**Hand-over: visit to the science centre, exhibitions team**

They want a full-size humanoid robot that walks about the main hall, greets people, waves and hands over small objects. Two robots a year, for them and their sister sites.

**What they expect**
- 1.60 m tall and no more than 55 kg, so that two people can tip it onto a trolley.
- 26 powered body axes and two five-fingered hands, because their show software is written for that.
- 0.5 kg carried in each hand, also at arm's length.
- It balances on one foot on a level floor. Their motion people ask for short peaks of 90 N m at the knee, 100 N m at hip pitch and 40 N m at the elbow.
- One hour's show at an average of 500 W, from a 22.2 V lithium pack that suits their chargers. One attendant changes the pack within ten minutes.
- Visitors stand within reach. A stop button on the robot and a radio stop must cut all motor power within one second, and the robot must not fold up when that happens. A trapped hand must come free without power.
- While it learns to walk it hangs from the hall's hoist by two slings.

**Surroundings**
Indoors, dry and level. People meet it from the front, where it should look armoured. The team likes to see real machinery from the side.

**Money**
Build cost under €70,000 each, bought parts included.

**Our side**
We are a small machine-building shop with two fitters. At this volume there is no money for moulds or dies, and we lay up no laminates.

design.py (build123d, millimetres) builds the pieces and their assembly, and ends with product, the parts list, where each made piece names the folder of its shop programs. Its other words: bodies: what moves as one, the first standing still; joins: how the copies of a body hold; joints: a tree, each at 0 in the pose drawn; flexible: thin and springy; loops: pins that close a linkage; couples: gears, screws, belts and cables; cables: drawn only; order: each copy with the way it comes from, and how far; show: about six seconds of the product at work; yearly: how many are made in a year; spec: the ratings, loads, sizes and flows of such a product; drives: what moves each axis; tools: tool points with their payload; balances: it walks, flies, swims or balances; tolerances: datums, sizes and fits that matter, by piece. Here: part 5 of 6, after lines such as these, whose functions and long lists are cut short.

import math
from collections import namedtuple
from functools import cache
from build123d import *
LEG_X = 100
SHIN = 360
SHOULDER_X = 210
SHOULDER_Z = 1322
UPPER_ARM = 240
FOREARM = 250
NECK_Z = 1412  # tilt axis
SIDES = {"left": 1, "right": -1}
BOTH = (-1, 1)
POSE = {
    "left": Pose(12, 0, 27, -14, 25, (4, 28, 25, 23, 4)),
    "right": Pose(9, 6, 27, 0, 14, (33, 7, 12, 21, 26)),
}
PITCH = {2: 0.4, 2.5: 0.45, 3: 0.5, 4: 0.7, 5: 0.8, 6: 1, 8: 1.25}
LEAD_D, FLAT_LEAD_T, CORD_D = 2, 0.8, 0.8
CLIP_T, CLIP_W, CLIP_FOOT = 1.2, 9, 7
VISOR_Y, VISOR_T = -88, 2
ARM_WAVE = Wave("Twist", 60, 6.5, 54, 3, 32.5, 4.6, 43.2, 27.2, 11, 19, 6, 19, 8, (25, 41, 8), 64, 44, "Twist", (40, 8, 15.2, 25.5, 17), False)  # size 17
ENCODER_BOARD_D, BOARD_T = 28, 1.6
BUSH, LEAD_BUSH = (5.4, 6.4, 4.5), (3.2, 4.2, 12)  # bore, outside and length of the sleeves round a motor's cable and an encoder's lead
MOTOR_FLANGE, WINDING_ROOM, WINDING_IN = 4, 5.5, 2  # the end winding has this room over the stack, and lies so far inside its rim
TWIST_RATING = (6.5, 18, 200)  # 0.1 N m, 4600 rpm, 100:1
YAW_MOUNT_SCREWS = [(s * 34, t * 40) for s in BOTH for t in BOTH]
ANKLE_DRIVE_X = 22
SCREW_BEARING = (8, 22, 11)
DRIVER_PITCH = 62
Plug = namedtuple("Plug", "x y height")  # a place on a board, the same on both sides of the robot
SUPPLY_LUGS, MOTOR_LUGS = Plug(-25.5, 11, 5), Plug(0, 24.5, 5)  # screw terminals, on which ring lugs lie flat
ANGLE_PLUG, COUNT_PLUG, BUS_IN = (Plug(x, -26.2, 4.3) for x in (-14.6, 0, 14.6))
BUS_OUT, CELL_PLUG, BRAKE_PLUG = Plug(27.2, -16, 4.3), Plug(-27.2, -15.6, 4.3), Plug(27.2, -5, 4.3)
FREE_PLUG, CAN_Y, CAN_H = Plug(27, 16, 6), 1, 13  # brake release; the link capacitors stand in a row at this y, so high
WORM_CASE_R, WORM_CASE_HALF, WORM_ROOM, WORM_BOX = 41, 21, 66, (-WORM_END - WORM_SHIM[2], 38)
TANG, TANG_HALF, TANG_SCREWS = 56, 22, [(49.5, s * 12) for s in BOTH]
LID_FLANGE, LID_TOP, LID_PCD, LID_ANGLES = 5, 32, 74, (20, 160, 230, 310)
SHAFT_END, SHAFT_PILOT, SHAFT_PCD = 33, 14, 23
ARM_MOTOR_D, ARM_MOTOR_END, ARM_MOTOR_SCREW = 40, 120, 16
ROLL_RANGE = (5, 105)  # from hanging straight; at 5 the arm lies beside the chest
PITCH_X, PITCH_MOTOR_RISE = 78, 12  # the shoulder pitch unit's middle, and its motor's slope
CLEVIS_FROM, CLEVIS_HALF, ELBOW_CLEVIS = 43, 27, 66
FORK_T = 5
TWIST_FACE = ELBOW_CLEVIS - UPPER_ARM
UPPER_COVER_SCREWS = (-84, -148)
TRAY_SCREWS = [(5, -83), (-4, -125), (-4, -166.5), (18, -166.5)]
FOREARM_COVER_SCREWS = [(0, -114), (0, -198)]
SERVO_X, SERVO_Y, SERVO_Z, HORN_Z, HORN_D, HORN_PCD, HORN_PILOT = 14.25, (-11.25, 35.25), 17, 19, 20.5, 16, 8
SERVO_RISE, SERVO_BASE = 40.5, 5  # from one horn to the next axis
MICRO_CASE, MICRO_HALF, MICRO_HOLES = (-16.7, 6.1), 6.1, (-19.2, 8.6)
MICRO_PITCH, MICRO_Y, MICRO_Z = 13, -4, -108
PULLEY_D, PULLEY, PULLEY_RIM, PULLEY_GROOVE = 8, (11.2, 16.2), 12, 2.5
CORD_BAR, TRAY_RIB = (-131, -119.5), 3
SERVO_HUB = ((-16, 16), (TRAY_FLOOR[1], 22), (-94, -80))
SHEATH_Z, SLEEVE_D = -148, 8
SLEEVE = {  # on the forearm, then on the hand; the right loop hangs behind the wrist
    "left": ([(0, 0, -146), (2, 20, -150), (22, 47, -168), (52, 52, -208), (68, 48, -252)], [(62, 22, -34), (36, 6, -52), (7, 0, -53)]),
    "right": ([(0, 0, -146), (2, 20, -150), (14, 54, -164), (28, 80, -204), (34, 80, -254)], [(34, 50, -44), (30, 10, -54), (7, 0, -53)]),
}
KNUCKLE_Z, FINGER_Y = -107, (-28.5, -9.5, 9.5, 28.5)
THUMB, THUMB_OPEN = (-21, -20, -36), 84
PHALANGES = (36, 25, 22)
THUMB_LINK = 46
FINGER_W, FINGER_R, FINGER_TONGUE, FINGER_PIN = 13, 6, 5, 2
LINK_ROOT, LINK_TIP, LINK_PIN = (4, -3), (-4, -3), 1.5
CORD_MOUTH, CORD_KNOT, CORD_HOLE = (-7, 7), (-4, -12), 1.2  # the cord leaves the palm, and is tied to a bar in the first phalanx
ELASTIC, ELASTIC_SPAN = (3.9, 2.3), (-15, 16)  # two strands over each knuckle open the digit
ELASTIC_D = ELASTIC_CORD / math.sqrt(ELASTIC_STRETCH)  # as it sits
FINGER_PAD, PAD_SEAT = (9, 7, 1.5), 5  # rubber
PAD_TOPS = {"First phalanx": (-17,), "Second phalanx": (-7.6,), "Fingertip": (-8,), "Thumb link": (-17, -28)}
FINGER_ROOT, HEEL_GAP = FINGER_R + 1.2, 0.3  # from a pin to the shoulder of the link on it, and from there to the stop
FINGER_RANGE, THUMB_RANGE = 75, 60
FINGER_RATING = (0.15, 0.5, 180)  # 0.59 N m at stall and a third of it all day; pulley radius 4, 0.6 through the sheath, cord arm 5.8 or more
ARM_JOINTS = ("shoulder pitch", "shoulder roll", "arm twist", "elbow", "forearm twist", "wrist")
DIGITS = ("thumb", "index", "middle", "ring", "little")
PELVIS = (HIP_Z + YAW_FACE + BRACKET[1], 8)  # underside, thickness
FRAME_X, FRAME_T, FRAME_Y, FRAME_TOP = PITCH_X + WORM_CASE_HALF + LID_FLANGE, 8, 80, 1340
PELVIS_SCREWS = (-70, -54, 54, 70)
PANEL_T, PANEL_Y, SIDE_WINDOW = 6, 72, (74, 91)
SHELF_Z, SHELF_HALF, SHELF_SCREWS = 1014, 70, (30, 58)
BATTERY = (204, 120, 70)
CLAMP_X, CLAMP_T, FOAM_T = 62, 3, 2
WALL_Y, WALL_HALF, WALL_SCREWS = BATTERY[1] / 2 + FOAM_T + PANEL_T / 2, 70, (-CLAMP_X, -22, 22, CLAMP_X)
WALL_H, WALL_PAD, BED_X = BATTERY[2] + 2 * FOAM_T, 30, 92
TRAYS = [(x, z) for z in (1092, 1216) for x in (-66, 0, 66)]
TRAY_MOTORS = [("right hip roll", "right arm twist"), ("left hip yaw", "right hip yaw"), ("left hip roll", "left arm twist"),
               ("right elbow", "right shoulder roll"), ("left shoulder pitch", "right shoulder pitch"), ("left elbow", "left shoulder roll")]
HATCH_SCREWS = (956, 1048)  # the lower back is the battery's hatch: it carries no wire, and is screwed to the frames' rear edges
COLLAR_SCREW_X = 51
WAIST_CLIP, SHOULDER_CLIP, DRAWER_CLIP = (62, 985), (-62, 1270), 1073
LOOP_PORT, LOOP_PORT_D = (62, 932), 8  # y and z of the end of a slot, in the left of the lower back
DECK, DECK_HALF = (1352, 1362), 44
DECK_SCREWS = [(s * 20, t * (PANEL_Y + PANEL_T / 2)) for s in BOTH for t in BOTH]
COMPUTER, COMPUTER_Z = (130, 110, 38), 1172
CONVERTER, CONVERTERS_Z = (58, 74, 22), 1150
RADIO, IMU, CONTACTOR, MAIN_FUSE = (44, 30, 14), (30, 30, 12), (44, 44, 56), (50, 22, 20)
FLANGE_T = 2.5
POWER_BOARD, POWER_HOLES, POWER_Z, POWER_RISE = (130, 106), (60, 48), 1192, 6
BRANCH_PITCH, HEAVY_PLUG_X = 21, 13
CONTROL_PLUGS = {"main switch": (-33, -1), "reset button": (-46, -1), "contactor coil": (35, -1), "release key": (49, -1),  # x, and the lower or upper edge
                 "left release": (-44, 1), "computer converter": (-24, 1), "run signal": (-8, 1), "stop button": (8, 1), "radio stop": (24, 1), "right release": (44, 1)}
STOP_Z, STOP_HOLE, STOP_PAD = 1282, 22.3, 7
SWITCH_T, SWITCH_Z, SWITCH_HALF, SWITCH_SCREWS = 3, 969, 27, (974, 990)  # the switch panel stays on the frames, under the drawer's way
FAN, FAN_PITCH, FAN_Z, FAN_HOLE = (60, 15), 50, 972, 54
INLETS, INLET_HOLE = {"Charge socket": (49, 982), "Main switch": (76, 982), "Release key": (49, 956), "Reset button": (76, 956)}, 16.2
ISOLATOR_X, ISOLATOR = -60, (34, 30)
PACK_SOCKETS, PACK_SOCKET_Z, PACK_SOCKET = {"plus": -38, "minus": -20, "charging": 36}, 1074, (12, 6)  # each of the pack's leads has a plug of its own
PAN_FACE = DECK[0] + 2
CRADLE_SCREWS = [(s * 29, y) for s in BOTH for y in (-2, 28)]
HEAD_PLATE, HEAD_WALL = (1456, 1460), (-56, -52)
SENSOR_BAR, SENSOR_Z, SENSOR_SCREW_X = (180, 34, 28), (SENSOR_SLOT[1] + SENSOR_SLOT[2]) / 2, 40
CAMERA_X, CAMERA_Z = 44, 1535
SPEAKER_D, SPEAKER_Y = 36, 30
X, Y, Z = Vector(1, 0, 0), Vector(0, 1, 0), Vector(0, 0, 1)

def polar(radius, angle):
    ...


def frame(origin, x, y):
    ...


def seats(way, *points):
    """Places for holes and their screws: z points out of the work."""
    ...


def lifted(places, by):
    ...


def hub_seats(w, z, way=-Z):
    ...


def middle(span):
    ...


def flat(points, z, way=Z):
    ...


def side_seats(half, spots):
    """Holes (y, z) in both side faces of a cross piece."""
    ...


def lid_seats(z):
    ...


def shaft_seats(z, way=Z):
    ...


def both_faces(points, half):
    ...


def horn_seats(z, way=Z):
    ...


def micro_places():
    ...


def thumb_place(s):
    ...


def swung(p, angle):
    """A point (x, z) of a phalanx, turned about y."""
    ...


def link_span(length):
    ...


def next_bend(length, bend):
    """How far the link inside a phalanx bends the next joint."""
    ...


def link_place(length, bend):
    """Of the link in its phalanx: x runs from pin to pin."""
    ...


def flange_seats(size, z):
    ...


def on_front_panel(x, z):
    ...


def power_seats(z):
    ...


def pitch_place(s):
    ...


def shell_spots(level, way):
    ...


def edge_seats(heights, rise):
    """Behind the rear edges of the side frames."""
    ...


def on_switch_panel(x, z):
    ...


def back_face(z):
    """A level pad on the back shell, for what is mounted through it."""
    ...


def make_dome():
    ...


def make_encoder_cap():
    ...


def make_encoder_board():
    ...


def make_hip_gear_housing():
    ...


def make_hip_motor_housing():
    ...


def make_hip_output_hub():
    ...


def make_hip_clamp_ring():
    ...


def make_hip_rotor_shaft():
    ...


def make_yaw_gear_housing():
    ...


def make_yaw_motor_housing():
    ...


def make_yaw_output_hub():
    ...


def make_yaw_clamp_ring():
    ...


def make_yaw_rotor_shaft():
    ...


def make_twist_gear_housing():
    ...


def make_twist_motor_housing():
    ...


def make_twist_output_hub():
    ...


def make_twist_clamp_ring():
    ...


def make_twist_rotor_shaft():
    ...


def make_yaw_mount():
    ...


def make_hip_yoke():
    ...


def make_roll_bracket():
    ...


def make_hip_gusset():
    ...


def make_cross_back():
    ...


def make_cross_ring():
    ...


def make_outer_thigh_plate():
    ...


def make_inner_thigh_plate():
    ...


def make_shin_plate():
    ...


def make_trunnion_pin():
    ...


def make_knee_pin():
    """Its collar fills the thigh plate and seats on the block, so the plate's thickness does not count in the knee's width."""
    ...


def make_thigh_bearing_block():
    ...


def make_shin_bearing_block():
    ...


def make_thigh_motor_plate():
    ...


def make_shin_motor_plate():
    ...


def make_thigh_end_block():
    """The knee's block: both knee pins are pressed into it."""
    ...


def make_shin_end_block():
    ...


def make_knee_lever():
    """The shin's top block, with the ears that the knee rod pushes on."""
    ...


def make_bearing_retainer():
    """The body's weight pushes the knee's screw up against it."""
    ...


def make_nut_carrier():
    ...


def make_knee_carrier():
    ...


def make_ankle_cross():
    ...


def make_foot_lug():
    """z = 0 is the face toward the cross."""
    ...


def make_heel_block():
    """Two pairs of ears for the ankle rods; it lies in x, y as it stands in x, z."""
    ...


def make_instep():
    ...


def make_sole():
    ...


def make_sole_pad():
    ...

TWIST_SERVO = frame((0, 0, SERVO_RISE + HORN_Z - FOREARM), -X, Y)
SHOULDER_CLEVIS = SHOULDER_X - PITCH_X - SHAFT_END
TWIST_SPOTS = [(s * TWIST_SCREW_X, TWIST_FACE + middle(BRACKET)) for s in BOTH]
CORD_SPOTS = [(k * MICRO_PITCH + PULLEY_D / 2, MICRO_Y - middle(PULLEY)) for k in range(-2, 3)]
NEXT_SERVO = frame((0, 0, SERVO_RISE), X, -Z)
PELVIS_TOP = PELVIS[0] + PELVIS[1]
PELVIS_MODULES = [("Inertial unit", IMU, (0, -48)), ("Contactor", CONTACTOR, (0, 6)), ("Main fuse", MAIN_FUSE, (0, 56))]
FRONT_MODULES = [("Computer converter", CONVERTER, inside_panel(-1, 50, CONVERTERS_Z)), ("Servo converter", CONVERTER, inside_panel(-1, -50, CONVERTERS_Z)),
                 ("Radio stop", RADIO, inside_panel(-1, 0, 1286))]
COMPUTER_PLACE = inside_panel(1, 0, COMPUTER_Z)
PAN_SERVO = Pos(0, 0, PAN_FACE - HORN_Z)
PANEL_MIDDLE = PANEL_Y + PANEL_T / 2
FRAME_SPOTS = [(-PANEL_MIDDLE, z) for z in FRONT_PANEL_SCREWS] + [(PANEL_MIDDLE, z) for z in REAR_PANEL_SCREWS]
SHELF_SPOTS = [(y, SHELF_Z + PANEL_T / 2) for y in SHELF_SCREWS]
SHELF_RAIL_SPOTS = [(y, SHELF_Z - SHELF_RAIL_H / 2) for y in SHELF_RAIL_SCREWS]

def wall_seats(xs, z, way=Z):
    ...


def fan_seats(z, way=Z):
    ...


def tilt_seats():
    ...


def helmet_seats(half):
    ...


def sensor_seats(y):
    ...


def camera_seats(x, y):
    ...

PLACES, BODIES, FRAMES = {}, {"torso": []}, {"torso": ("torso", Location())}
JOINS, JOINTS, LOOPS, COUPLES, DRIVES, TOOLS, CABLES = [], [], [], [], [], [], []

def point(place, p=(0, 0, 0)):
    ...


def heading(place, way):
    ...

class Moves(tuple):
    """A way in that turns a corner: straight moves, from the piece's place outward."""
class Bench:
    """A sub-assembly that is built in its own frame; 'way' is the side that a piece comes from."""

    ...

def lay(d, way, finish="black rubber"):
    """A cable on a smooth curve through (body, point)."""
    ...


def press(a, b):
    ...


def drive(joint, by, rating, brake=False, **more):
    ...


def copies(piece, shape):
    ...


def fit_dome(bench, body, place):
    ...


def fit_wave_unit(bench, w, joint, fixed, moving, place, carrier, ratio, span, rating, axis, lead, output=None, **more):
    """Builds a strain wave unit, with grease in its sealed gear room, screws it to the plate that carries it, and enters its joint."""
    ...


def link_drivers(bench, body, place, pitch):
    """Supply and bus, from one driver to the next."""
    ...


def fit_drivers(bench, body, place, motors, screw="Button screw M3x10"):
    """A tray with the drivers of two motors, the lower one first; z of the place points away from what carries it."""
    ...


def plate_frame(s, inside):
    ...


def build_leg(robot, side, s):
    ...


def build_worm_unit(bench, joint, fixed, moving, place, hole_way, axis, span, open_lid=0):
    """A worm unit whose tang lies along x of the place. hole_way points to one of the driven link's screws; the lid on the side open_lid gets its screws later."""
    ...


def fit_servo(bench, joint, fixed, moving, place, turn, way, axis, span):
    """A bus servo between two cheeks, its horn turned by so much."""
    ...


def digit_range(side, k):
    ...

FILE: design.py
def pulley_ratio(k):
    """The cord that a digit takes up as it shuts, over the pulley's radius."""
    bend = FINGER_RANGE if k else THUMB_RANGE
    straight, shut = ((swung(CORD_KNOT, angle).position - swung(CORD_MOUTH, 0).position).length for angle in (0, bend))
    return round((straight - shut) / (PULLEY_D / 2) / math.radians(bend), 2)


def wrist_loop(side, s, forearm, hand):
    """Out of the tray's back, round the wrist and into the back of the hand."""
    return [(f"{side} {link}", point(place, (s * x, y, z))) for link, place, way in zip(("forearm", "hand"), (forearm, hand), SLEEVE[side]) for x, y, z in way]


def string_digit(side, s, k, root, first, hand, forearm):
    """The cord bends the digit; an elastic, doubled over the knuckle and knotted under tension, opens it."""
    body, (x, y), palm_body = f"{side} {DIGITS[k]}", CORD_SPOTS[k], f"{side} hand"
    way = [(f"{body} pulley", point(forearm, (x, y, MICRO_Z))), *[(f"{side} forearm", point(forearm, (x, y, z))) for z in (CORD_BAR[1], CORD_BAR[0] + 1, CORD_BAR[0] - 1)],
           *wrist_loop(side, s, forearm, hand)]
    inside = [(-s * 2, FINGER_Y[k - 1] / 4, -62), (-s * 6, 0.93 * FINGER_Y[k - 1], -82)] if k else [(-s * 1, -12, -51), (s * 1, THUMB[1], -45)]
    way += [(palm_body, point(hand, p)) for p in inside]
    way += [(palm_body, point(root, (CORD_MOUTH[0], 0, CORD_MOUTH[1] + z))) for z in (9, 3, 0)]
    lay(CORD_D, [*way, (body, point(first, (CORD_KNOT[0] - 0.5, 0, CORD_KNOT[1] + 1.2)))], "white plastic")
    for x, y in ((ELASTIC[0], t * ELASTIC[1]) for t in BOTH):
        over = [(x, y, ELASTIC_SPAN[1] - 1), (x, y, FINGER_R + 1), (x + 1.5, y, LINK_ROOT[1])]
        lay(ELASTIC_D, [(palm_body, point(root, p)) for p in over] + [(body, point(first, (x, y, z))) for z in (-FINGER_ROOT, ELASTIC_SPAN[0])], "white rubber")


FINGER_CHAIN = [("First phalanx", PHALANGES[0], "First tie"), ("Second phalanx", PHALANGES[1], "Second tie"), ("Fingertip", PHALANGES[2], None)]
THUMB_CHAIN = [("Thumb link", THUMB_LINK, "Thumb tie"), FINGER_CHAIN[-1]]


def digit_bends(chain, curl):
    bends = [curl]
    for _, length, _ in chain[:-1]:
        bends.append(next_bend(length, bends[-1]))
    return bends


def tie_angle(length, bend):
    """Of the link, against what it is pinned to."""
    x, _, z = heading(link_place(length, bend), X)
    return bend - math.degrees(math.atan2(z, x))

def build_digit(hand, side, k, root, palm_copy):
    """From the tip inward: each phalanx is slid over the link that is pinned to the one before. Returns the first phalanx's place."""
    chain, name, way = FINGER_CHAIN if k else THUMB_CHAIN, f"{side} {DIGITS[k]}", -Y if k < 3 else Y
    bends, shut = (digit_bends(chain, curl) for curl in (POSE[side].curls[k], FINGER_RANGE if k else THUMB_RANGE))
    bodies = [f"{side} hand", name, *[f"{name} {n + 1}" for n in range(1, len(chain))]]
    joints, places, axis, digit = [root], [], heading(root, Y), hand.aside(name)
    for n, (_, length, tie) in enumerate(chain):
        places.append(joints[n] * Rot(0, bends[n], 0))
        joints.append(places[n] * Pos(0, 0, -length))
        hand.joint(bodies[n + 1], "hinge", bodies[n], bodies[n + 1], point(joints[n]), axis, [round(v - bends[n], 2) for v in (0, shut[n])],
                   **({} if n else {"after": {f"{side} {joint}": 0 for joint in ARM_JOINTS}}))
        if tie:
            link, span = places[n] * link_place(length, bends[n]), [round(tie_angle(length, v) - tie_angle(length, bends[n]), 2) for v in (0, shut[n])]
            hand.joint(f"{bodies[n + 1]} tie", "hinge", bodies[n], f"{bodies[n + 1]} tie", point(link), axis, span)
            LOOPS.append({"between": [f"{bodies[n + 1]} tie", bodies[n + 2]], "at": point(hand.at * link, (link_span(length), 0, 0)),
                          "axis": heading(hand.at, axis)})

    def pin(bench, piece, body, place, spot, length, host):
        bench.put(piece, body, place * Pos(spot[0], length / 2, spot[1]) * Rot(90, 0, 0), way, 36, press=host)

    def pin_joint(bench, n, host):
        pin(bench, "Finger pin", bodies[n], joints[n], (0, 0), 12, host)
        if chain[n][2]:
            pin(bench, "Tie pin", bodies[n], joints[n], LINK_ROOT, 12, host)

    before = None
    for n, (piece, length, tie) in reversed(list(enumerate(chain))):
        link = places[n] * link_place(length, bends[n])
        if tie:
            digit.put(tie, f"{bodies[n + 1]} tie", link, heading(link, -X), 15)
            pin(digit, "Tongue pin", bodies[n + 2], places[n + 1], LINK_TIP, FINGER_TONGUE, before)
        before = digit.put(piece, bodies[n + 1], places[n], heading(link, -X) if tie else None, length + 15)
        if tie:
            pin_joint(digit, n + 1, before)
        for top in PAD_TOPS[piece]:
            digit.put("Finger pad", bodies[n + 1], places[n] * frame((-PAD_SEAT, 0, top - FINGER_PAD[0] / 2), Z, Y), heading(places[n], -X), 4, glue=before)
    hand.add(digit, heading(places[0], -Z), 20)
    pin_joint(hand, 0, palm_copy)
    return places[0]


def build_hand(bench, side, s, place, servos):
    hand = bench.aside(f"{side} hand", place)
    palm_copy = hand.put(f"{side.title()} palm", f"{side} hand")
    for k in (2, 3, 1, 4, 0):  # the inner fingers first: their pins go in past the places of the outer ones
        root = Pos(0, FINGER_Y[k - 1], KNUCKLE_Z) * Rot(0, 0, 180 * (s < 0)) if k else thumb_place(s) * Rot(0, 0, 180 * (s > 0))
        first, name = build_digit(hand, side, k, root, palm_copy), f"{side} {DIGITS[k]}"
        COUPLES.append({"follows": f"{name} pulley", "drive": name, "ratio": pulley_ratio(k), "cable": True})
        drive(name, servos[k], FINGER_RATING)
        string_digit(side, s, k, hand.at * root, hand.at * first, hand.at, bench.at)
    return hand


def build_arm(robot, side, s):
    """Everything from the shoulder roll unit down; its tang goes into the clevis on the pitch unit."""
    pose = POSE[side]
    shoulder, upper, lower, forearm, wrist = (f"{side} {part}" for part in ("shoulder", "upper arm", "elbow case", "forearm", "wrist"))
    arm = robot.aside(f"{side} arm", Pos(s * SHOULDER_X, 0, SHOULDER_Z))
    rolled = Rot(0, -s * pose.roll, 0)
    twisted = rolled * Rot(0, 0, s * pose.twist)
    elbow = twisted * Pos(0, 0, -UPPER_ARM)
    bent = elbow * Rot(-pose.elbow, 0, 0)

    # Forearm: tray, servos and wrist, then the hand
    fore = arm.aside(f"{side} forearm", bent)
    tray = fore.put("Forearm tray", forearm)
    fore.inserts(tray, forearm, side_seats(SHAFT_END, TRAY_SCREWS))
    fore.put("Servo hub", forearm, Location(), Y, 20, glue=tray)
    servos = []
    for k, (digit, place) in enumerate(zip(DIGITS, micro_places())):
        spool = f"{side} {digit} pulley"
        servo = fore.unit([("Finger servo case", forearm), ("Finger servo output", spool)], place, -Y, 40)
        fore.fasten("Servo screw", forearm, [place * p for p in flat([(x, 0) for x in MICRO_HOLES], 2.5)])
        fore.put("Cord pulley", spool, place, -Y, 20)
        servos.append(servo)
        fore.fasten("Cap screw M2x6", spool, [place * Pos(0, 0, PULLEY[1])])
        fore.joint(spool, "hinge", forearm, spool, point(place), -Y, [round(v * pulley_ratio(k), 2) for v in digit_range(side, k)])
    fit_servo(fore, f"{side} forearm twist", forearm, wrist, TWIST_SERVO, -s * pose.turn, -Z, -s * Z, (-80 - pose.turn, 80 - pose.turn))
    turned_horn = TWIST_SERVO * Rot(0, 0, -s * pose.turn) * Pos(0, 0, HORN_Z)
    fore.put("Servo bracket", wrist, turned_horn, -Z)
    fore.fasten("Cap screw M2x6", wrist, [turned_horn * p for p in horn_seats(SERVO_BASE - 2.5)], 60)
    fit_servo(fore, f"{side} wrist", wrist, f"{side} hand", turned_horn * NEXT_SERVO, s * pose.bend, -Z, s * Z, (-40 - pose.bend, 40 - pose.bend))
    held = Pos(0, 0, -FOREARM) * Rot(0, 0, s * pose.turn) * Rot(0, s * pose.bend, 0)
    fore.add(build_hand(fore, side, s, held, servos), heading(held, -Z), 60)
    fore.fasten("Cap screw M2x8", f"{side} hand", [held * frame((0, 0, 0), X, -t * Z) * p for t in BOTH for p in horn_seats(HORN_Z + 4)])
    lay(SLEEVE_D, wrist_loop(side, s, fore.at, fore.at * held))
    for k in range(-2, 3):
        fore.cable(LEAD_D, forearm, (k * MICRO_PITCH, MICRO_Y + 15.9, MICRO_Z), (k * 0.9 * MICRO_PITCH, 17, MICRO_Z), (k * 0.7 * MICRO_PITCH, 20, MICRO_Z + 6),
                   (k * 6, 19, SERVO_HUB[2][0]))
    TOOLS.append({"on": f"{side.title()} palm-1", "at": point(fore.at * held, (-s * 30, 0, -95)), "payload_kg": 0.5})

    # Upper arm: the twist unit with its clevis, between two plates on the roll unit. For the whole twist the arm stands off the body
    roll_place = frame((0, 0, 0), -s * X, Z)
    arm.add(build_worm_unit(arm, f"{side} shoulder roll", shoulder, upper, roll_place, heading(rolled, X), -s * Y, [v - pose.roll for v in ROLL_RANGE]))
    core, face = arm.aside(f"{side} twist", rolled), Pos(0, 0, TWIST_FACE)
    bracket = core.put("Twist bracket", upper, face)
    fit_wave_unit(core, ARM_WAVE, f"{side} arm twist", upper, lower, face, bracket, 100, (-80 - pose.twist, 80 - pose.twist), TWIST_RATING, s * Z,
                  (-s * 65, 0, 40), Rot(0, 0, s * pose.twist + 90), after={f"{side} shoulder roll": 20})
    holder = Rot(0, 0, s * pose.twist) * Pos(0, 0, -UPPER_ARM) * Rot(0, 0, 90)
    core.put("Elbow clevis", lower, holder, -Z)
    core.fasten("Cap screw M3x12", lower, [holder * p for p in hub_seats(ARM_WAVE, TANG + 4)])
    arm.add(core, heading(rolled, -Z), 60)
    for t in BOTH:
        cheek = rolled * frame((0, t * SHAFT_END, 0), -t * X, Z)
        arm.put("Upper arm plate", upper, cheek, heading(cheek, Z), 30)
        arm.fasten("Cap screw M4x12", upper, [cheek * p for p in shaft_seats(FORK_T)])
        arm.fasten("Button screw M4x12", upper, [cheek * p for p in flat(TWIST_SPOTS, FORK_T)])
    arm.put("Cuff", upper, rolled, -Y, 50)
    arm.fasten("Button screw M3x14", upper, [rolled * p for p in seats(-Y, (0, -SHAFT_END - FORK_T - 3, TWIST_SPOTS[0][1]))])
    for half in (rolled, rolled * Rot(0, 0, 180)):
        arm.put("Upper arm cover", upper, half, heading(half, -Y), 60)
        arm.fasten("Button screw M3x8", upper, [half * p for p in seats(-Y, *[(0, -SHAFT_END - FORK_T - 4, z) for z in UPPER_COVER_SCREWS])])

    # Elbow, and the forearm between its two plates
    elbow_place = elbow * frame((0, 0, 0), Z, Y)
    arm.add(build_worm_unit(arm, f"{side} elbow", lower, forearm, elbow_place, heading(bent, Y), heading(elbow, -X), (-pose.elbow, 120 - pose.elbow)),
            heading(elbow, -Z), 60)
    arm.fasten("Button screw M5x16", lower, [elbow_place * p for p in both_faces(TANG_SCREWS, CLEVIS_HALF)])
    arm.put("Elbow guard", lower, elbow, heading(elbow, -Y), 40)
    arm.fasten("Button screw M3x10", lower, [elbow * p for p in seats(-Y, (0, -TANG_HALF - 4, TANG_SCREWS[0][0]))], 40)
    for t in BOTH:
        arm.put("Forearm plate", forearm, bent * frame((t * SHAFT_END - FORK_T * (t < 0), 0, 0), Y, Z), heading(bent, t * X), 30)
        arm.fasten("Cap screw M4x12", forearm, [bent * plate_frame(t, SHAFT_END) * p for p in shaft_seats(FORK_T)])
    arm.add(fore, heading(bent, -Z), 160)
    arm.fasten("Button screw M3x10", forearm, [bent * p for p in side_seats(SHAFT_END + FORK_T, TRAY_SCREWS)])
    fit_dome(arm, forearm, bent * plate_frame(s, SHAFT_END + FORK_T))
    arm.put("Forearm cover", forearm, bent, heading(bent, -Y), 70)
    arm.fasten("Button screw M3x8", forearm, [bent * p for p in side_seats(SHAFT_END + FORK_T + 4, FOREARM_COVER_SCREWS)])
    for link, place in ((shoulder, Location()), (upper, rolled), (lower, elbow), (forearm, bent),
                        (wrist, bent * Pos(0, 0, -FOREARM) * Rot(0, 0, s * pose.turn))):
        arm.mark(link, place=place)
    return arm, arm.at * roll_place


def standoff_threads(m, length):
    return tapped(flat([(0, 0)], length), m, min(length - 1, 10)) + [{"male": True, "d": m, "pitch": PITCH[m], "from": [0, 0, 0], "to": [0, 0, -5.5]}]


def fit_module(bench, piece, size, place):
    bench.put(piece, "torso", place, heading(place, Z), 40)
    bench.fasten("Cap screw M3x8", "torso", [place * p for p in flange_seats(size, FLANGE_T)], 70)


def fit_through(bench, piece, nut, place, wall):
    bench.put(piece, "torso", place, Y, 60)
    bench.put(nut, "torso", place * Pos(0, 0, -wall) * Rot(180, 0, 0), -Y, 50)


def build_switch_panel(robot):
    switches, fan, isolator = robot.aside("switch panel"), on_switch_panel(0, FAN_Z), on_switch_panel(ISOLATOR_X, SWITCH_Z)
    switches.put("Switch panel", "torso", frame((0, FRAME_Y + SWITCH_T, 0), X, Z))
    for fitting, spot in INLETS.items():
        fit_through(switches, fitting, "Panel nut", on_switch_panel(*spot), SWITCH_T)
    switches.put("Isolator", "torso", isolator, -Y, 50)
    switches.put("Stop button nut", "torso", isolator, Y, 30)
    switches.put("Fan", "torso", fan, Y, 30)
    switches.fasten("Button screw M3x20", "torso", [fan * p for p in fan_seats(FAN[1])])
    return switches


def build_drawer(robot):
    """The pack lies on foam between two walls, which two straps tie together over it."""
    drawer, top = robot.aside("battery drawer"), SHELF_Z + PANEL_T
    floor = drawer.put("Battery shelf", "torso", Pos(0, 0, SHELF_Z))
    for s in BOTH:
        drawer.put("Battery pad", "torso", Pos(s * BED_X, 0, top), Z, 20, glue=floor)
    pack = drawer.put("Battery", "torso", Pos(0, 0, top + FOAM_T), Z, 90)
    for s in BOTH:
        drawer.put("Battery pad", "torso", frame((s * FRAME_X, 0, top + WALL_H / 2), s * Z, Y), s * X, 20, glue=pack)
        side = drawer.aside(f"{'front' if s < 0 else 'rear'} battery wall", Pos(0, s * WALL_Y, top))
        wall = side.put("Battery wall", "torso", frame((0, 0, 0), X, Z))
        side.put("Battery pad", "torso", frame((0, -s * PANEL_T / 2, WALL_PAD), -s * Z, X), -s * Y, 20, glue=wall)
        drawer.add(side, s * Y, 30)
    drawer.fasten("Countersunk screw M3x16", "torso", wall_seats(WALL_SCREWS, SHELF_Z, -Z))
    for s in BOTH:
        pad = drawer.put("Battery pad", "torso", Pos(s * CLAMP_X, 0, top + WALL_H - FOAM_T - 1), Z, 20)
        drawer.put("Battery clamp", "torso", Pos(s * CLAMP_X, 0, top + WALL_H), Z, 20, glue=pad)
    drawer.fasten("Cap screw M3x12", "torso", wall_seats((-CLAMP_X, CLAMP_X), top + WALL_H + CLAMP_T))
    return drawer


def build_neck(robot):
    neck = robot.aside("neck")
    deck = neck.put("Neck deck", "torso")
    cradle = neck.aside("pan servo")
    cradle.put("Neck cradle", "torso")
    fit_servo(cradle, "neck pan", "torso", "neck", PAN_SERVO, 0, Z, Z, (-70, 70))
    neck.add(cradle, -Z, 30)
    neck.fasten("Cap screw M3x12", "torso", flat(CRADLE_SCREWS, DECK[0] - 4, -Z), 50)
    inner, outer = neck.bearing("Neck bearing", "neck", "torso", Pos(0, 0, PAN_FACE), Z)
    press(outer, deck)
    neck.put("Neck hub", "neck", Pos(0, 0, PAN_FACE), Z, press=inner)
    stand = Pos(0, 0, NECK_Z - SERVO_RISE) * Rot(0, 0, 90)
    neck.put("Servo bracket", "neck", stand, Z)
    neck.fasten("Cap screw M2x25", "neck", [stand * p for p in horn_seats(SERVO_BASE - 2.5)], 70)
    fit_servo(neck, "neck tilt", "neck", "head", stand * NEXT_SERVO, 0, Z, -Z, (-30, 30))
    return neck


def build_head(robot):
    head = robot.aside("head")
    yoke = head.put("Head yoke", "head")
    head.unit([("Depth camera", "head"), ("Depth camera optics", "head")], Pos(0, HEAD_WALL[0], SENSOR_Z), -Y)
    head.fasten("Button screw M3x10", "head", sensor_seats(HEAD_WALL[1]))
    for s in BOTH:
        head.put("Camera", "head", Pos(s * CAMERA_X, HEAD_WALL[0], CAMERA_Z), -Y)
        head.fasten("Cap screw M2x8", "head", camera_seats(s * CAMERA_X, HEAD_WALL[1]))
    head.put("Microphone", "head", frame((0, HEAD_WALL[1], 1470), X, Z), -Y, 20, glue=yoke)
    head.put("Speaker", "head", Pos(0, SPEAKER_Y, HEAD_PLATE[1]), Z, 30, glue=yoke)
    for piece, half, way in (("Face shell", "face", -Y), ("Rear helmet", "rear", Y)):
        part = head.aside(f"{half} of the helmet")
        shell_copy = part.put(piece, "head")
        part.inserts(shell_copy, "head", helmet_seats(half))
        if half == "face":
            part.put("Visor", "head", frame((0, VISOR_Y + 6, CAMERA_Z), -X, Z), Y, 120, glue=shell_copy)
        head.add(part, way, 130)
        head.fasten("Button screw M3x8", "head", lifted(helmet_seats(half), HEAD_PLATE[1] - HEAD_PLATE[0]))
    return head


def build_robot():
    robot, outside = Bench("robot"), FRAME_X + FRAME_T

    # Pelvis, side frames with the shoulder pitch units, and the legs
    robot.put("Pelvis", "torso", Pos(0, 0, PELVIS[0]))
    for piece, size, at in PELVIS_MODULES:
        fit_module(robot, piece, size, Pos(*at, PELVIS_TOP))
    for side, s in SIDES.items():
        wall = robot.aside(f"{side} side frame")
        wall.put("Side frame", "torso", frame((s * FRAME_X - FRAME_T * (s < 0), 0, 0), Y, Z))
        wall.put("Shelf rail", "torso", frame((s * FRAME_X - PANEL_T * (s > 0), 0, 0), Y, Z), -s * X, 20)
        wall.fasten("Button screw M3x14", "torso", seats(s * X, *[(s * outside, y, z) for y, z in SHELF_RAIL_SPOTS]))
        wall.clip(f"{side} waist clip", "torso", 12, (s * outside, *WAIST_CLIP), s * X, Y, -Z)
        wall.clip(f"{side} drawer clip", "torso", 12, (s * (FRAME_X + FRAME_T / 2), FRAME_Y, DRAWER_CLIP), Y, s * X, -Z)
        wall.clip(f"{side} shoulder clip", "torso", 12, (s * outside, *SHOULDER_CLIP), s * X, -Z, Y)
        unit = build_worm_unit(wall, f"{side} shoulder pitch", "torso", f"{side} shoulder", pitch_place(s), Z, -X, (-45, 150), open_lid=s)
        wall.add(unit, -s * X, 40)
        wall.fasten("Button screw M4x20", "torso", [unit.at * Rot(0, 180 * (s < 0), 0) * p for p in lid_seats(WORM_CASE_HALF + LID_FLANGE + FRAME_T)])
        holder = frame((s * SHOULDER_X, 0, SHOULDER_Z), Z, s * Y)
        wall.put("Shoulder clevis", f"{side} shoulder", holder, s * X)
        wall.fasten("Cap screw M4x20", f"{side} shoulder", [holder * p for p in shaft_seats(SHOULDER_CLEVIS - 12, -Z)], 80)
        robot.add(wall, Z, 60)
        robot.fasten("Cap screw M4x20", "torso", flat([(s * (FRAME_X + FRAME_T / 2), y) for y in PELVIS_SCREWS], PELVIS[0], -Z))
    for side, s in SIDES.items():
        robot.add(build_leg(robot, side, s), -Z, 120)
        for x, y in YAW_MOUNT_SCREWS:
            robot.put("Cap screw M5x16", "torso", Pos(s * LEG_X + x, y, PELVIS_TOP), Moves((30 * Z, 3 * y * Y)))

    # The two panels with their electrics, and the battery's drawer
    front = robot.aside("front panel")
    front.put("Front panel", "torso", frame((0, -PANEL_Y, 0), X, Z))
    for piece, size, place in FRONT_MODULES:
        fit_module(front, piece, size, place)
    for (x, z), motors in zip(TRAYS, TRAY_MOTORS):
        fit_drivers(front, "torso", on_front_panel(x, z), motors, "Button screw M3x8")
    for x, low in TRAYS[:3]:
        link_drivers(front, "torso", on_front_panel(x, (low + TRAYS[-1][1]) / 2), TRAYS[-1][1] - low - DRIVER_PITCH)
    robot.add(front, -Y, 60)
    rear = robot.aside("rear panel")
    rear.put("Rear panel", "torso", frame((0, PANEL_Y + PANEL_T, 0), X, Z))
    fit_module(rear, "Computer", COMPUTER, COMPUTER_PLACE)
    rear.fasten("Board post", "torso", power_seats(0))
    board = frame((0, PANEL_Y + PANEL_T + POWER_RISE, POWER_Z), -X, Z)
    rear.put("Power board", "torso", board, Y, 30)
    rear.mark("power board", "torso", board * Pos(0, 0, BOARD_T))
    rear.fasten("Button screw M3x6", "torso", power_seats(POWER_RISE + BOARD_T))
    robot.add(rear, Y, 80)
    robot.fasten("Button screw M3x16", "torso", side_seats(outside, FRAME_SPOTS))
    robot.add(build_switch_panel(robot), Y, 60)
    robot.fasten("Button screw M3x10", "torso", edge_seats(SWITCH_SCREWS, SWITCH_T))
    robot.add(build_drawer(robot), Y, 170)
    robot.fasten("Button screw M3x16", "torso", side_seats(outside, SHELF_SPOTS))

    # Neck, shells, head and arms
    robot.add(build_neck(robot), Z, 80)
    robot.fasten("Cap screw M3x18", "torso", flat(DECK_SCREWS, DECK[1]))
    for piece, level, way in (("Belly", "lower", -1), ("Chest", "upper", -1), ("Lower back", "lower", 1), ("Upper back", "upper", 1)):
        part = robot.aside(piece.lower())
        part.put(piece, "torso")
        if piece == "Upper back":
            fit_through(part, "Stop button", "Stop button nut", frame((0, back_face(STOP_Z), STOP_Z), -X, Z), STOP_PAD)
        robot.add(part, way * Y, 160)
        if piece == "Lower back":
            robot.fasten("Cap screw M4x12", "torso", edge_seats(HATCH_SCREWS, 4), 50)
        else:
            robot.fasten("Cap screw M4x10", "torso", side_seats(outside + 4, shell_spots(level, way)), 70)
    for piece, way in (("Front collar", -1), ("Rear collar", 1)):
        robot.put(piece, "torso", Location(), way * Y, 70)
        robot.fasten("Cap screw M3x12", "torso", flat([(s * COLLAR_SCREW_X, way * PANEL_MIDDLE) for s in BOTH], FRAME_TOP + 4))
    robot.add(build_head(robot), Z, 80)
    robot.mark("neck")
    robot.mark("head")
    robot.fasten("Cap screw M2x8", "head", tilt_seats(), 12)
    for side, s in SIDES.items():
        arm, tang = build_arm(robot, side, s)
        robot.add(arm, s * X, 60)
        robot.fasten("Button screw M5x16", f"{side} shoulder", [tang * p for p in both_faces(TANG_SCREWS, CLEVIS_HALF)])
        for t in BOTH:
            fit_dome(robot, f"{side} upper arm", FRAMES[f"{side} upper arm"][1] * frame((0, t * (SHAFT_END + FORK_T), 0), -t * X, Z))
    return robot.steps


# ======== Harness but for the runs beside the arms and the left hip. A name sets the frame for the points after it; x is that of the left side

def branch_plug(row):
    return (-POWER_BOARD[0] / 2, row * BRANCH_PITCH, 5)


def control_plug(name):
    x, edge = CONTROL_PLUGS[name]
    return Plug(x, edge * POWER_BOARD[1] / 2, 4)


def pack_plug(name):
    return [(PACK_SOCKETS[name], BATTERY[1] / 2 + out, PACK_SOCKET_Z) for out in (0, PACK_SOCKET[1] + 2)]


def inlet_back(name, depth=26):
    x, z = INLETS[name]
    return [(x, FRAME_Y + SWITCH_T - depth - out, z) for out in (4, 0)]


def heavy_pin(plug, pin):
    return Plug(plug * HEAVY_PLUG_X + pin * 5.45, -POWER_BOARD[1] / 2, 5.5)


CLIP = ((0, -CLIP_W / 2, 0), (0, CLIP_W / 2, 0))  # through its eye
PORT = ((0, 0, 0), (0, BUSH[2] + WINDING_IN, 0))  # from a winding, straight through its bush
DRAWER_WAY = ("torso", (66, 94, 1112), (92, 95, 1110), (112, 93, 1097), "drawer clip", *CLIP, "torso", (119, 88, 1028), (107, 88, 1007), (88, 82, 1004),
              (74, 66, 1004))  # from the power board to the pelvis, round the drawer's way out
LEG_WAY = ("torso", (101, 88, 1128), (118, 85, 1104))
HIP_WAY = ("torso", (120, 70, 1066), "waist clip", *CLIP, "torso", (120, 78, 958), (112, 87, 936), (88, 88, 928), (56, 88, 918), (40, 97, 895), "hip yoke",
           (-40, 105, 65), (-10, 92, 64), (0, 62, 66), "hip cross", (0, 10, 62), (-6, -40, 44), "thigh", (-14, -58, -10), (-21, -49, -74), "inner thigh clip",
           *CLIP, "thigh", (-30, -43, -117))
FAR_EDGE = ((-21, 17, 10), (4, 13, 12))  # across a hip pitch driver
# The left shin's supply hangs outside the hip, and enters by the thigh plate's window
HIP_LOOP = (*HIP_WAY[:6], (122, 74, 957), (127, 69, 938), (143, *LOOP_PORT), (159, *LOOP_PORT), (183, 66, 908), "hip yoke", (108, 70, 50), (130, 64, -12), "thigh",
            (120, 42, -64), (84, 18, -92), (54, 4, -94), (37, -8, -98), (30, -30, -106), (27, -46, -124), (26, -50, -200))
KNEE_WAY = ("thigh", (30, -39, -282), "outer thigh clip", *CLIP, "thigh", (32, -35, -340), (31, -29, -367), (28, -14, -379), (17, -1, -377),
            "thigh end clip", *CLIP, "shin", (-25, -23, -30), "knee clip", *CLIP, "shin", (-22, -47, -86))
ANKLE_WAY = ("foot", (0, -87, -60), (-7, -74, -33), (-24, -46, -6), "shin", (-36, -31, -332), (-42, -34, -300), "shin clip", *CLIP, "shin", (-38, -36, -243))
SHOULDER_WAY = ("torso", (118, -90, 1250), "shoulder clip", *CLIP, "torso", (121, -31, 1250), "shoulder", (-85, 21, -94), (-76, 52, -71))
ARMPIT_WAY = ((-53, 45, -38), "upper arm", (-34, 15, -38), (-33, 2, -96))
ELBOW_WAY = ("upper arm", (-45, 13, -178), "elbow case", (-58, 19, 20), (-58, 38, -45), "forearm", (-32, 62, -80))
ISOLATOR_BACK = FRAME_Y - ISOLATOR[1]
RELEASE_WAY = ("power board", (CONTROL_PLUGS["left release"][0], POWER_BOARD[1] / 2, 4), "torso", (48, 91, 1255), (61, 98, 1256), (73, 101, 1238), (80, 101, 1180),
               (90, 97, 1150), *LEG_WAY)
HUB_IN = ((-6, 42, -84), (4, SERVO_HUB[1][1], middle(SERVO_HUB[2])))
SERVO_WAY = ((105, -28, 1221), (128, -18, 1223), *SHOULDER_WAY[-3:], *ARMPIT_WAY, (-35, 23, -143), *ELBOW_WAY, *HUB_IN)
NECK_WAY = ("torso", (6, 50, 1290), (1, 54, 1351), "neck", (3, 54, 1392), "head", (24, 50, 1428), (44, 22, 1452), (43, 12, 1477))

# Name: diameter, then the way
PAIRED_CABLES = {
    "leg CAN": (3, "torso", (65, 48, 1124), (90, 42, 1119), (111, 41, 1105), (119, 58, 1084), *HIP_WAY, "hip pitch driver", (-24, 14, 17),
                Plug(8, -14, 16), BUS_IN),
    "shin release": (LEAD_D, "knee driver", FREE_PLUG, Plug(28, 8, 13), Plug(26, -32, 15), *KNEE_WAY, "inner ankle driver", Plug(22, 26, 14), FREE_PLUG),
    "hip roll release": (LEAD_D, *RELEASE_WAY, (118, 62, 1083), (115, 30, 1066), (115, -60, 1066), (112, -92, 1068), "hip roll driver", (32, 11, 17), FREE_PLUG),
    "shin CAN": (3, "knee driver", BUS_OUT, Plug(26, -28, 10), *KNEE_WAY, "inner ankle driver", Plug(-6, 12, 16), Plug(8, -12, 15), BUS_IN),
    "hip yaw motor": (4, "hip yaw winding", *PORT, (-4, 15, 0), "torso", (84, 41, 981), (70, 28, 984), (42, -30, 996), (38, -86, 1010), "hip yaw driver",
                      (35, 16, 23), MOTOR_LUGS),
    "hip roll motor": (5, "hip roll winding", *PORT, (2, 22, -1), "hip yoke", (-14, 137, 64), (-52, 124, 65), "torso", (20, 104, 892), (14, 88, 922),
                       (30, 70, 936), (38, 36, 950), (46, -30, 975), (62, -92, 1001), "hip roll driver", (33, -2, 23), (26, 15, 22), MOTOR_LUGS),
    "hip pitch motor": (5, "hip pitch winding", *PORT, (-4, 31, -1), "hip cross", (29, -20, 68), (23, -52, 51), "thigh", (13, -56, -10), (10, -52, -97),
                        "hip pitch driver", MOTOR_LUGS),
    "knee motor": (5, "thigh", (10, -9, -84), (15, -28, -98), (20, -52, -128), (14, -52, -164), "knee driver", MOTOR_LUGS),
    "inner ankle motor": (4, "shin", (-ANKLE_DRIVE_X, -20, -72), (-14, -36, -78), (-2, -43, -92), "inner ankle driver", MOTOR_LUGS),
    "outer ankle motor": (4, "shin", (ANKLE_DRIVE_X, -20, -72), (24, -40, -86), (20, -53.5, -122), "outer ankle driver", (8, 42, 11), MOTOR_LUGS),
    "knee encoder": (LEAD_D, "shin", (63.2, 11.5, 0), (62, 26, 0), (65, 38, -20), (62, 52, -60), (50, 54, -84), (44, 28, -100), (46, -10, -105),
                     (37, -42, -117), "inner ankle driver", Plug(-1, -3, 21), ANGLE_PLUG),
    "ankle pitch encoder": (LEAD_D, "shin", (63.2, 11.5, -SHIN), (62, 24, -358), (63, 40, -344), (54, 46, -328), (46, 42, -300), (46, 40, -240),
                            (46, 38, -184), (46, 22, -160), (46, -14, -158), (38, -36, -174), (35, -40, -214), (14, -42, -234), "outer ankle driver",
                            Plug(-10, -36, 9), ANGLE_PLUG),
    "ankle roll encoder": (LEAD_D, "foot", (0, -35.2, 11.5), (0, -37, 24), "shin", (-16, -44, -326), (-22, -36, -296), (-20, -36, -270), "outer ankle driver",
                           Plug(-14, -34, 11), ANGLE_PLUG),
    **{f"front load cell {k}": (3, "foot", (s * 24, -69, -75), (s * 17, -76, -75), (s * 8, -83, -72), *ANKLE_WAY, "outer ankle driver", Plug(-19, -39, 6), CELL_PLUG)
       for k, s in enumerate(BOTH, 1)},
    **{f"rear load cell {k}": (3, "foot", (s * 24, 73, -75), (s * 14, 52, -75), (s * 13, -40, -76), (s * 12, -66, -77), (s * 5, -82, -74), *ANKLE_WAY,
                               "outer ankle driver", Plug(-15, -19, 15), Plug(-13, 24, 16), "inner ankle driver", CELL_PLUG) for k, s in enumerate(BOTH, 1)},
    "column supply": (6, "power board", branch_plug(1.5), (-80, 38, 6), "torso", (86, 92, 1248), (78, 80, 1268), (65, 40, 1266), (63, -37, 1278), (64, -78, 1295),
                      "shoulder roll driver", Plug(-9, 42, 8), SUPPLY_LUGS),
    "column CAN": (3, "torso", (40, 44, 1227), (44, 20, 1254), (50, -46, 1284), (54, -80, 1290), "shoulder roll driver", Plug(11, 24, 16),
                   Plug(12, -10, 13), BUS_IN),
    "shoulder pitch motor": (5, "torso", (PITCH_X - 10, 57, 1360), (52, 56, 1340), (41, 31, 1315), (40, -38, 1308), (48, -81, 1306), "shoulder pitch driver",
                             (26, 40, 20), MOTOR_LUGS),
    "shoulder roll motor": (5, "shoulder roll driver", MOTOR_LUGS, (36, 11, 21), *SHOULDER_WAY, (-74, 48, -24), (-76, 36, 42), (-71, ARM_MOTOR_D / 2, 84)),
    "arm twist motor": (3, "arm twist driver", MOTOR_LUGS, (24, 34, 14), "torso", (96, -104, 1236), *SHOULDER_WAY[1:], *ARMPIT_WAY[:-1], (-33, 16, -84),
                        "arm twist winding", (-23, 7, 10), (-12, 13, 3), (-4, 12, 0.5), *PORT[::-1]),
    "elbow motor": (5, "elbow driver", MOTOR_LUGS, (18, 42, 16), "torso", (101, -105, 1244), *SHOULDER_WAY[1:], *ARMPIT_WAY, (-39, 25, -145), "elbow case",
                    (-37, 30, 39), (-49, 67, 29), (-36, 88, 53), (-ARM_MOTOR_D / 2, 85, 75)),
    "servo bus": (4, "torso", (56, 34, 1190), (76, 6, 1200), *SERVO_WAY),
    "twist servo": (3, "forearm", (-12, SERVO_HUB[1][1], -91), (-14, 30, -104), (-18, 38, -140), (-12, 46, -170), (-5, SERVO_Y[1], -195)),
    "wrist servo": (3, "forearm", (5, SERVO_Y[1], -200), (5, 52, -215), "wrist", (-1, 48, 17), (0, 27, 17), (0, SERVO_Z, 26)),
}
SINGLE_CABLES = [
    *[(side, "leg supply", 6, "power board", branch_plug(-1.5), (-84, -38, 5), *LEG_WAY, *HIP_WAY, "hip pitch driver", *FAR_EDGE * (s < 0), SUPPLY_LUGS)
      for side, s in SIDES.items()],
    *[(side, "leg release", LEAD_D, *RELEASE_WAY, *HIP_WAY, "hip pitch driver", *FAR_EDGE * (s > 0), FREE_PLUG) for side, s in SIDES.items()],
    *[(side, "shin supply", 5, "power board", branch_plug(-0.5), (-82, -14, 5), (-94, -34, 4), *LEG_WAY, *way, (26, -48, -255), *KNEE_WAY, "inner ankle driver", SUPPLY_LUGS)
      for side, way in (("left", HIP_LOOP), ("right", (*HIP_WAY, (-27, -53, -134), (-16, -58, -165), (8, -58, -215))))],
    ("left", "battery plus", 6, "torso", *pack_plug("plus"), (-39, 83, 1062), (-38, 82, 1032), (-34, 72, 1004), (-20, 58, 968), (-15, 56, PELVIS_TOP + MAIN_FUSE[2])),
    ("left", "fused plus", 6, "torso", (15, 56, PELVIS_TOP + MAIN_FUSE[2]), (9, 50, 963), (-14, 38, 966), (-40, 27, 962), (-55, 34, SWITCH_Z - 7),
     (ISOLATOR_X, ISOLATOR_BACK, SWITCH_Z - 7)),

    ("right", "isolated plus", 6, "power board", heavy_pin(1, -1), "torso", (12, 96, 1122), (32, 100, 1112), *DRAWER_WAY, (54, 48, 1006), (35, 32, 1002),
     (36, 15, 990), (52, 16, 979), (59, 31, SWITCH_Z + 7), (-ISOLATOR_X, ISOLATOR_BACK, SWITCH_Z + 7)),
    ("left", "battery minus", 6, "torso", *pack_plug("minus"), (-20, 84, 1084), (-19, 89, 1108), "power board", heavy_pin(1, 1)),
    ("left", "to the contactor", 6, "power board", heavy_pin(-1, 1), "torso", (12, 92, 1120), (32, 94, 1109), *DRAWER_WAY, (40, 44, 1005), (6, 25, 1006),
     (-6, 11, 998), (-10, 6, PELVIS_TOP + CONTACTOR[2])),
    ("left", "from the contactor", 6, "power board", heavy_pin(-1, -1), "torso", (23, 92, 1124), (40, 95, 1115), *DRAWER_WAY, (50, 36, 1005), (29, 18, 1005),
     (15, 9, 997), (10, 6, PELVIS_TOP + CONTACTOR[2])),
    ("left", "charging", 4, "torso", *pack_plug("charging"), (36, 80, 1063), (37, 80, 1026), (33, 70, 1008), (27, 52, 1001), (33, 42, 992),
     (45, 48, 984),
     *inlet_back("Charge socket", 16)),
    ("left", "main switch", 3, "power board", control_plug("main switch"), "torso", (36, 88, 1126), (48, 88, 1116), *DRAWER_WAY, (70, 48, 1001), (73, 44, 989),
     *inlet_back("Main switch")),
    ("left", "reset button", 3, "power board", control_plug("reset button"), "torso", (50, 90, 1124), *DRAWER_WAY, (63, 50, 996), (63, 43, 972), (71, 44, 959),
     *inlet_back("Reset button")),
    ("right", "release key", 3, "power board", control_plug("release key"), "torso", (52, 90, 1124), *DRAWER_WAY, (52, 54, 998), (0, 44, 990), (-36, 42, 972),
     (-46, 44, 959), *[Plug(*p) for p in inlet_back("Release key")]),
    ("left", "stop button", 3, "power board", control_plug("stop button"), "torso", (-11, 84, 1259), (-16, 64, 1266), (-7, 58, 1278),
     (0, back_face(STOP_Z) - 47, STOP_Z)),
    ("left", "radio stop", 3, "power board", control_plug("radio stop"), "torso", (-25, 84, 1259), (-26, 60, 1264), (-14, -20, 1276),
     (0, RADIO[2] - PANEL_Y, 1286)),
    ("left", "run signal", 3, "power board", control_plug("run signal"), "torso", (11, 84, 1257), (16, 66, 1254), (18, 58, 1227)),
    ("right", "contactor coil", 4, "power board", control_plug("contactor coil"), "torso", (38, 89, 1125), (50, 90, 1115), *DRAWER_WAY, (66, 30, 1004),
     (52, 9, 992), (38, 6, 969), (CONTACTOR[0] / 2, 6, 965)),
    ("left", "computer converter", 4, "power board", control_plug("computer converter"), "torso", (24, 83, 1259), (25, 58, 1258), (28, 10, 1232),
     (36, -28, 1190), (38, CONVERTER[2] - PANEL_Y, 1176)),
    ("right", "servo converter", 4, "power board", branch_plug(0.5), (-86, 7, 5), "torso", (112, 89, 1182), (122, 66, 1174), (118, 28, 1168), (80, -20, 1150),
     (62, CONVERTER[2] - PANEL_Y, 1130)),
    ("left", "middle supply", 6, "power board", branch_plug(0.5), (-85, 16, 5), "torso", (101, 91, 1226), (95, 91, 1260), (72, 68, 1277), (50, 20, 1272),
     (48, -43, 1292), (44, -82, 1298), (4, -97, 1294), "right shoulder pitch driver", Plug(-20, 32, 8), SUPPLY_LUGS),
    ("right", "middle CAN", 3, "torso", (28, 44, 1227), (32, 20, 1256), (40, -46, 1290), (44, -82, 1290), "right shoulder pitch driver", Plug(-8, 36, 20),
     Plug(12, -8, 14), BUS_IN),
    ("left", "computer supply", 3, "torso", (38, CONVERTER[2] - PANEL_Y, 1130), (34, -10, 1130), (30, PANEL_Y - COMPUTER[2], 1134)),
    ("right", "fan", 3, "torso", (30, PANEL_Y - 14, 1117), (34, 66, 1108), (46, 85, 1107), *DRAWER_WAY[:-1], (60, 86, 1005), (36, 90, 1008),
     (24, FRAME_Y + SWITCH_T + FAN[1] / 2, FAN_Z + FAN[0] / 2)),
    ("left", "inertial unit", 3, "torso", (0, -48, PELVIS_TOP + IMU[2]), (10, -56, 970), (60, -70, 996), (76, -72.5, 1010), (80, -72, 1021), (81, -66, 1036),
     (81, -66, 1090), (70, -54, 1104), (20, -10, 1118), (-10, PANEL_Y - COMPUTER[2], 1134)),
    *[(side, "servo supply", 4, "torso", (SIDES[side] * -50, CONVERTER[2] - PANEL_Y, 1170 - SIDES[side] * 5), (63, -4, 1198), *SERVO_WAY) for side in SIDES],
    ("left", "neck servo supply", 3, "torso", (-34, CONVERTER[2] - PANEL_Y, 1180), (-32, -20, 1200), (-24, 30, 1290), (-16, 49, 1318), (-10, SERVO_Y[1], 1336)),
    ("left", "neck servo bus", 3, "torso", (-8, 44, 1227), (-8, 46, 1290), (-6, 46, 1318), (-5, SERVO_Y[1], 1332)),
    ("left", "tilt servo", 3, "torso", (5, SERVO_Y[1], 1332), (2, 50, 1342), (-3, 55, 1362), "neck", (-8, 64, 1394), (-6, 55, 1416), (-2, 34, 1420),
     (0, SERVO_X, NECK_Z + 5)),
    ("left", "depth camera", 6, "torso", (8, 50, 1227), *NECK_WAY, (32, -2, 1500), (13, -16, 1507), (1, -42, 1499), (0, HEAD_WALL[0], SENSOR_Z)),
    ("left", "left camera", 3, "torso", (8, 50, 1227), *NECK_WAY, (44, -16, 1520), (44, -44, 1535), (CAMERA_X, HEAD_WALL[0], CAMERA_Z)),
    ("left", "right camera", 3, "torso", (8, 50, 1227), *NECK_WAY, (20, -6, 1516), (-32, -22, 1534), (-44, -44, 1535), (-CAMERA_X, HEAD_WALL[0], CAMERA_Z)),
    ("left", "microphone", 3, "torso", (8, 50, 1227), *NECK_WAY, (30, -6, 1484), (8, -14, 1476), (0, HEAD_WALL[1], 1470)),
    ("left", "speaker", 3, "torso", (8, 50, 1227), *NECK_WAY, (29, 5, 1486), (12, 18, 1478), (4, SPEAKER_Y - 4, HEAD_PLATE[1] + 6.5)),
]
SLEEVES = [(13, *SHOULDER_WAY[-3:], *ARMPIT_WAY), (11, *ELBOW_WAY)]


def run(side, d, *way):
    points = []
    for item in way:
        if isinstance(item, str):
            body, place = FRAMES.get(f"{side} {item}") or FRAMES[item]
        else:
            x, y, z = item
            points.append((body, point(place, (x if isinstance(item, Plug) else SIDES[side] * x, y, z))))
    lay(d, points)


def bundle(diameters):
    """Where cables lie, as (u, v), round the middle of the smallest ring that takes them."""
    ring_radius = sum(sorted(diameters)[-2:]) / 2
    while True:
        radii, steps = [ring_radius - d / 2 for d in diameters], []
        for k in range(len(radii)):
            a, b, apart = radii[k - 1], radii[k], (diameters[k - 1] + diameters[k]) / 2
            steps.append(math.degrees(math.acos(max(-1, (a * a + b * b - apart * apart) / (2 * a * b)))))
        if sum(steps) <= 360:
            return [polar(radius, sum(steps[1:k + 1])) for k, radius in enumerate(radii)]
        ring_radius += 0.02


def spread(cables):
    """Cables that share a way lie side by side along it."""
    shared, across = {}, Vector(3, 2, 1)
    for cable in cables:
        for spot in cable["through"][1:-1]:
            shared.setdefault(tuple(spot[1]), []).append((cable["d"], spot))
    for middle_point, spots in shared.items():
        if len(spots) > 1:
            along = Vector(spots[0][1][2])
            across = (across - along * across.dot(along)).normalized()
            for (_, spot), (u, v) in zip(spots, bundle([d for d, _ in spots])):
                spot[1] = [round(c, 3) for c in Vector(middle_point) + across * u + along.cross(across) * v]


def lay_harness():
    start = len(CABLES)
    for side in SIDES:
        for cable in PAIRED_CABLES.values():
            run(side, *cable)
    for side, _, *cable in SINGLE_CABLES:
        run(side, *cable)
    spread(CABLES[start:])
    for side in SIDES:
        for sleeve in SLEEVES:
            run(side, *sleeve)
    # At each motor's terminals the cores of its sensors, thermistor and brake leave the sleeve for their own plugs
    for name in [name for name in FRAMES if name.endswith("driver")]:
        screw = "knee" in name or "ankle" in name
        for plug in [COUNT_PLUG] + [ANGLE_PLUG] * (not screw) + [BRAKE_PLUG] * (screw or "hip roll" in name or "hip pitch" in name):
            run("left", LEAD_D, name, MOTOR_LUGS, Plug(plug.x / 4, 14, CAN_H - 1), Plug(0.6 * plug.x, CAN_Y + 2, CAN_H + 3), Plug(0.9 * plug.x, plug.y + 4, CAN_H - 1), plug)
    for side in SIDES:
        for upper, lower in (("hip pitch", "knee"), ("inner ankle", "outer ankle")):  # the release lead loops on
            run(side, LEAD_D, f"{upper} driver", FREE_PLUG, Plug(29, 8, 11), f"{lower} driver", Plug(29, 24, 11), FREE_PLUG)


def made(folder, material, finish, **more):
    return {"folder": folder, "material": material, "finish": finish, **more}


def bought(name, material, finish, grams, threads=None):
    return {"bought": name, "material": material, "finish": finish, "grams": grams, **({"threads": threads} if threads else {})}


def tapped(places, m, depth):
    return [{"male": False, "d": m, "pitch": PITCH[m], "from": point(p), "to": point(p, (0, 0, -depth))} for p in places]


def frameless_name(w, torque):
    return f"frameless torque motor {w.motor[0]} x {w.motor[1]}, bore {w.motor[4]}, {torque} N m, 24 V winding with 10 k thermistor, commutated by encoder"


KNEE_MOTOR_NAME = "brushless DC motor 52 x 82, 24 V 290 W, 0.55 N m, 5400 rpm, with encoder, 10 k thermistor and spring-applied brake 0.6 N m"
ANKLE_MOTOR_NAME = "brushed DC motor 40 x 71, 24 V 150 W, 0.177 N m, 6900 rpm, with encoder, 10 k thermistor and spring-applied brake 0.4 N m"
ARM_MOTOR_NAME = "brushless gear motor 40 x 82: motor 24 V 130 W, 0.22 N m, 56 long, with Hall sensors and 10 k thermistor, on a planetary stage 5.2:1, 26 long; 1 N m, 1120 rpm"
WORM_SET_NAME = "worm and wheel set, module 1.5, 40:1, centres 42.5: hardened and ground worm with hexagon socket, throated bronze wheel"
SCREW_NUT_THREAD = [{"male": True, "d": 8, "pitch": 1, "from": [0, 0, 18], "to": [0, 0, SCREW_BEARING[2] - 0.5]}]
ORDER = build_robot()
lay_harness()


def both(**values):
    return {f"{side} {joint.replace('_', ' ')}": value for side in SIDES for joint, value in values.items()}


def one(side, **values):
    return {f"{side} {joint.replace('_', ' ')}": value for joint, value in values.items()}


def fist(side, closed):
    """Each digit that share of the way from flat to shut."""
    return {f"{side} {digit}": closed * (FINGER_RANGE if k else THUMB_RANGE) - curl for k, (digit, curl) in enumerate(zip(DIGITS, POSE[side].curls))}


def step_with(side, other):
    return {**one(side, hip_pitch=38, knee=62, ankle_pitch=16, hip_roll=8, hip_yaw=14, ankle_roll=6, shoulder_pitch=-24, elbow=0),
            **one(other, hip_pitch=0, knee=0, ankle_pitch=0, hip_roll=0, hip_yaw=0, ankle_roll=0, shoulder_pitch=32, elbow=30)}


AT_REST = {entry["joint"]: 0 for entry in DRIVES}

SHOW = [
    {"move": {"neck pan": -40, "neck tilt": -10, **one("right", shoulder_pitch=75, shoulder_roll=30, elbow=55, forearm_twist=60, wrist=-14),
              **fist("right", 0.05)}, "seconds": 1.2},
    {"move": {"neck pan": 35, **one("right", arm_twist=35, wrist=15)}, "seconds": 0.7},
    {"move": {"neck pan": 0, "neck tilt": 20, **both(shoulder_pitch=35, shoulder_roll=6, arm_twist=-10, elbow=45, forearm_twist=20, wrist=-15),
              **fist("left", 0.1), **fist("right", 0.1)}, "seconds": 1},
    {"move": {**fist("left", 0.7), **fist("right", 0.7)}, "seconds": 0.5},
    {"move": {"neck tilt": 0, **both(shoulder_roll=10, arm_twist=0, forearm_twist=0), **step_with("left", "right")}, "seconds": 1},
    {"move": step_with("right", "left"), "seconds": 1},
    {"move": AT_REST, "seconds": 1},
]
for before, step in zip([{"move": AT_REST}, *SHOW], SHOW):
    step["move"] = {**before["move"], **step["move"]}


if __name__ == "__main__":
    assembly = Compound(children=[
        *copies("Dome", make_dome()),  # Dome
        *copies("Hip gear housing", make_hip_gear_housing()),  # Hip gear housing
        *copies("Hip motor housing", make_hip_motor_housing()),  # Hip motor housing
        *copies("Hip output hub", make_hip_output_hub()),  # Hip output hub
        *copies("Hip clamp ring", make_hip_clamp_ring()),  # Hip clamp ring
        *copies("Hip rotor shaft", make_hip_rotor_shaft()),  # Hip rotor shaft
        *copies("Yaw gear housing", make_yaw_gear_housing()),  # Yaw gear housing
        *copies("Yaw motor housing", make_yaw_motor_housing()),  # Yaw motor housing
        *copies("Yaw output hub", make_yaw_output_hub()),  # Yaw output hub
        *copies("Yaw clamp ring", make_yaw_clamp_ring()),  # Yaw clamp ring
        *copies("Yaw rotor shaft", make_yaw_rotor_shaft()),  # Yaw rotor shaft
        *copies("Twist gear housing", make_twist_gear_housing()),  # Twist gear housing
        *copies("Twist motor housing", make_twist_motor_housing()),  # Twist motor housing
        *copies("Twist output hub", make_twist_output_hub()),  # Twist output hub
        *copies("Twist clamp ring", make_twist_clamp_ring()),  # Twist clamp ring
        *copies("Twist rotor shaft", make_twist_rotor_shaft()),  # Twist rotor shaft
        *copies("Encoder cap", make_encoder_cap()),  # Encoder cap
        *copies("Encoder board", make_encoder_board()),  # Encoder board
        *copies("Yaw mount", make_yaw_mount()),  # Yaw mount
        *copies("Hip yoke", make_hip_yoke()),  # Hip yoke
        *copies("Roll bracket", make_roll_bracket()),  # Roll bracket
        *copies("Hip gusset", make_hip_gusset()),  # Hip gusset
        *copies("Cross back", make_cross_back()),  # Cross back
        *copies("Cross ring", make_cross_ring()),  # Cross ring
        *copies("Outer thigh plate", make_outer_thigh_plate()),  # Outer thigh plate
        *copies("Inner thigh plate", make_inner_thigh_plate()),  # Inner thigh plate
        *copies("Shin plate", make_shin_plate()),  # Shin plate
        *copies("Trunnion pin", make_trunnion_pin()),  # Trunnion pin
        *copies("Thigh bearing block", make_thigh_bearing_block()),  # Thigh bearing block
        *copies("Shin bearing block", make_shin_bearing_block()),  # Shin bearing block
        *copies("Thigh motor plate", make_thigh_motor_plate()),  # Thigh motor plate
        *copies("Shin motor plate", make_shin_motor_plate()),  # Shin motor plate
        *copies("Thigh end block", make_thigh_end_block()),  # Thigh end block
        *copies("Shin end block", make_shin_end_block()),  # Shin end block
        *copies("Knee lever", make_knee_lever()),  # Knee lever
        *copies("Bearing retainer", make_bearing_retainer()),  # Bearing retainer
        *copies("Nut carrier", make_nut_carrier()),  # Nut carrier
        *copies("Knee carrier", make_knee_carrier()),  # Knee carrier
        *copies("Knee pin", make_knee_pin()),  # Knee pin
        *copies("Ankle cross", make_ankle_cross()),  # Ankle cross
        *copies("Foot lug", make_foot_lug()),  # Foot lug
        *copies("Heel block", make_heel_block()),  # Heel block
        *copies("Instep", make_instep()),  # Instep
        *copies("Sole", make_sole()),  # Sole
        *copies("Sole pad", make_sole_pad()),  # Sole pad
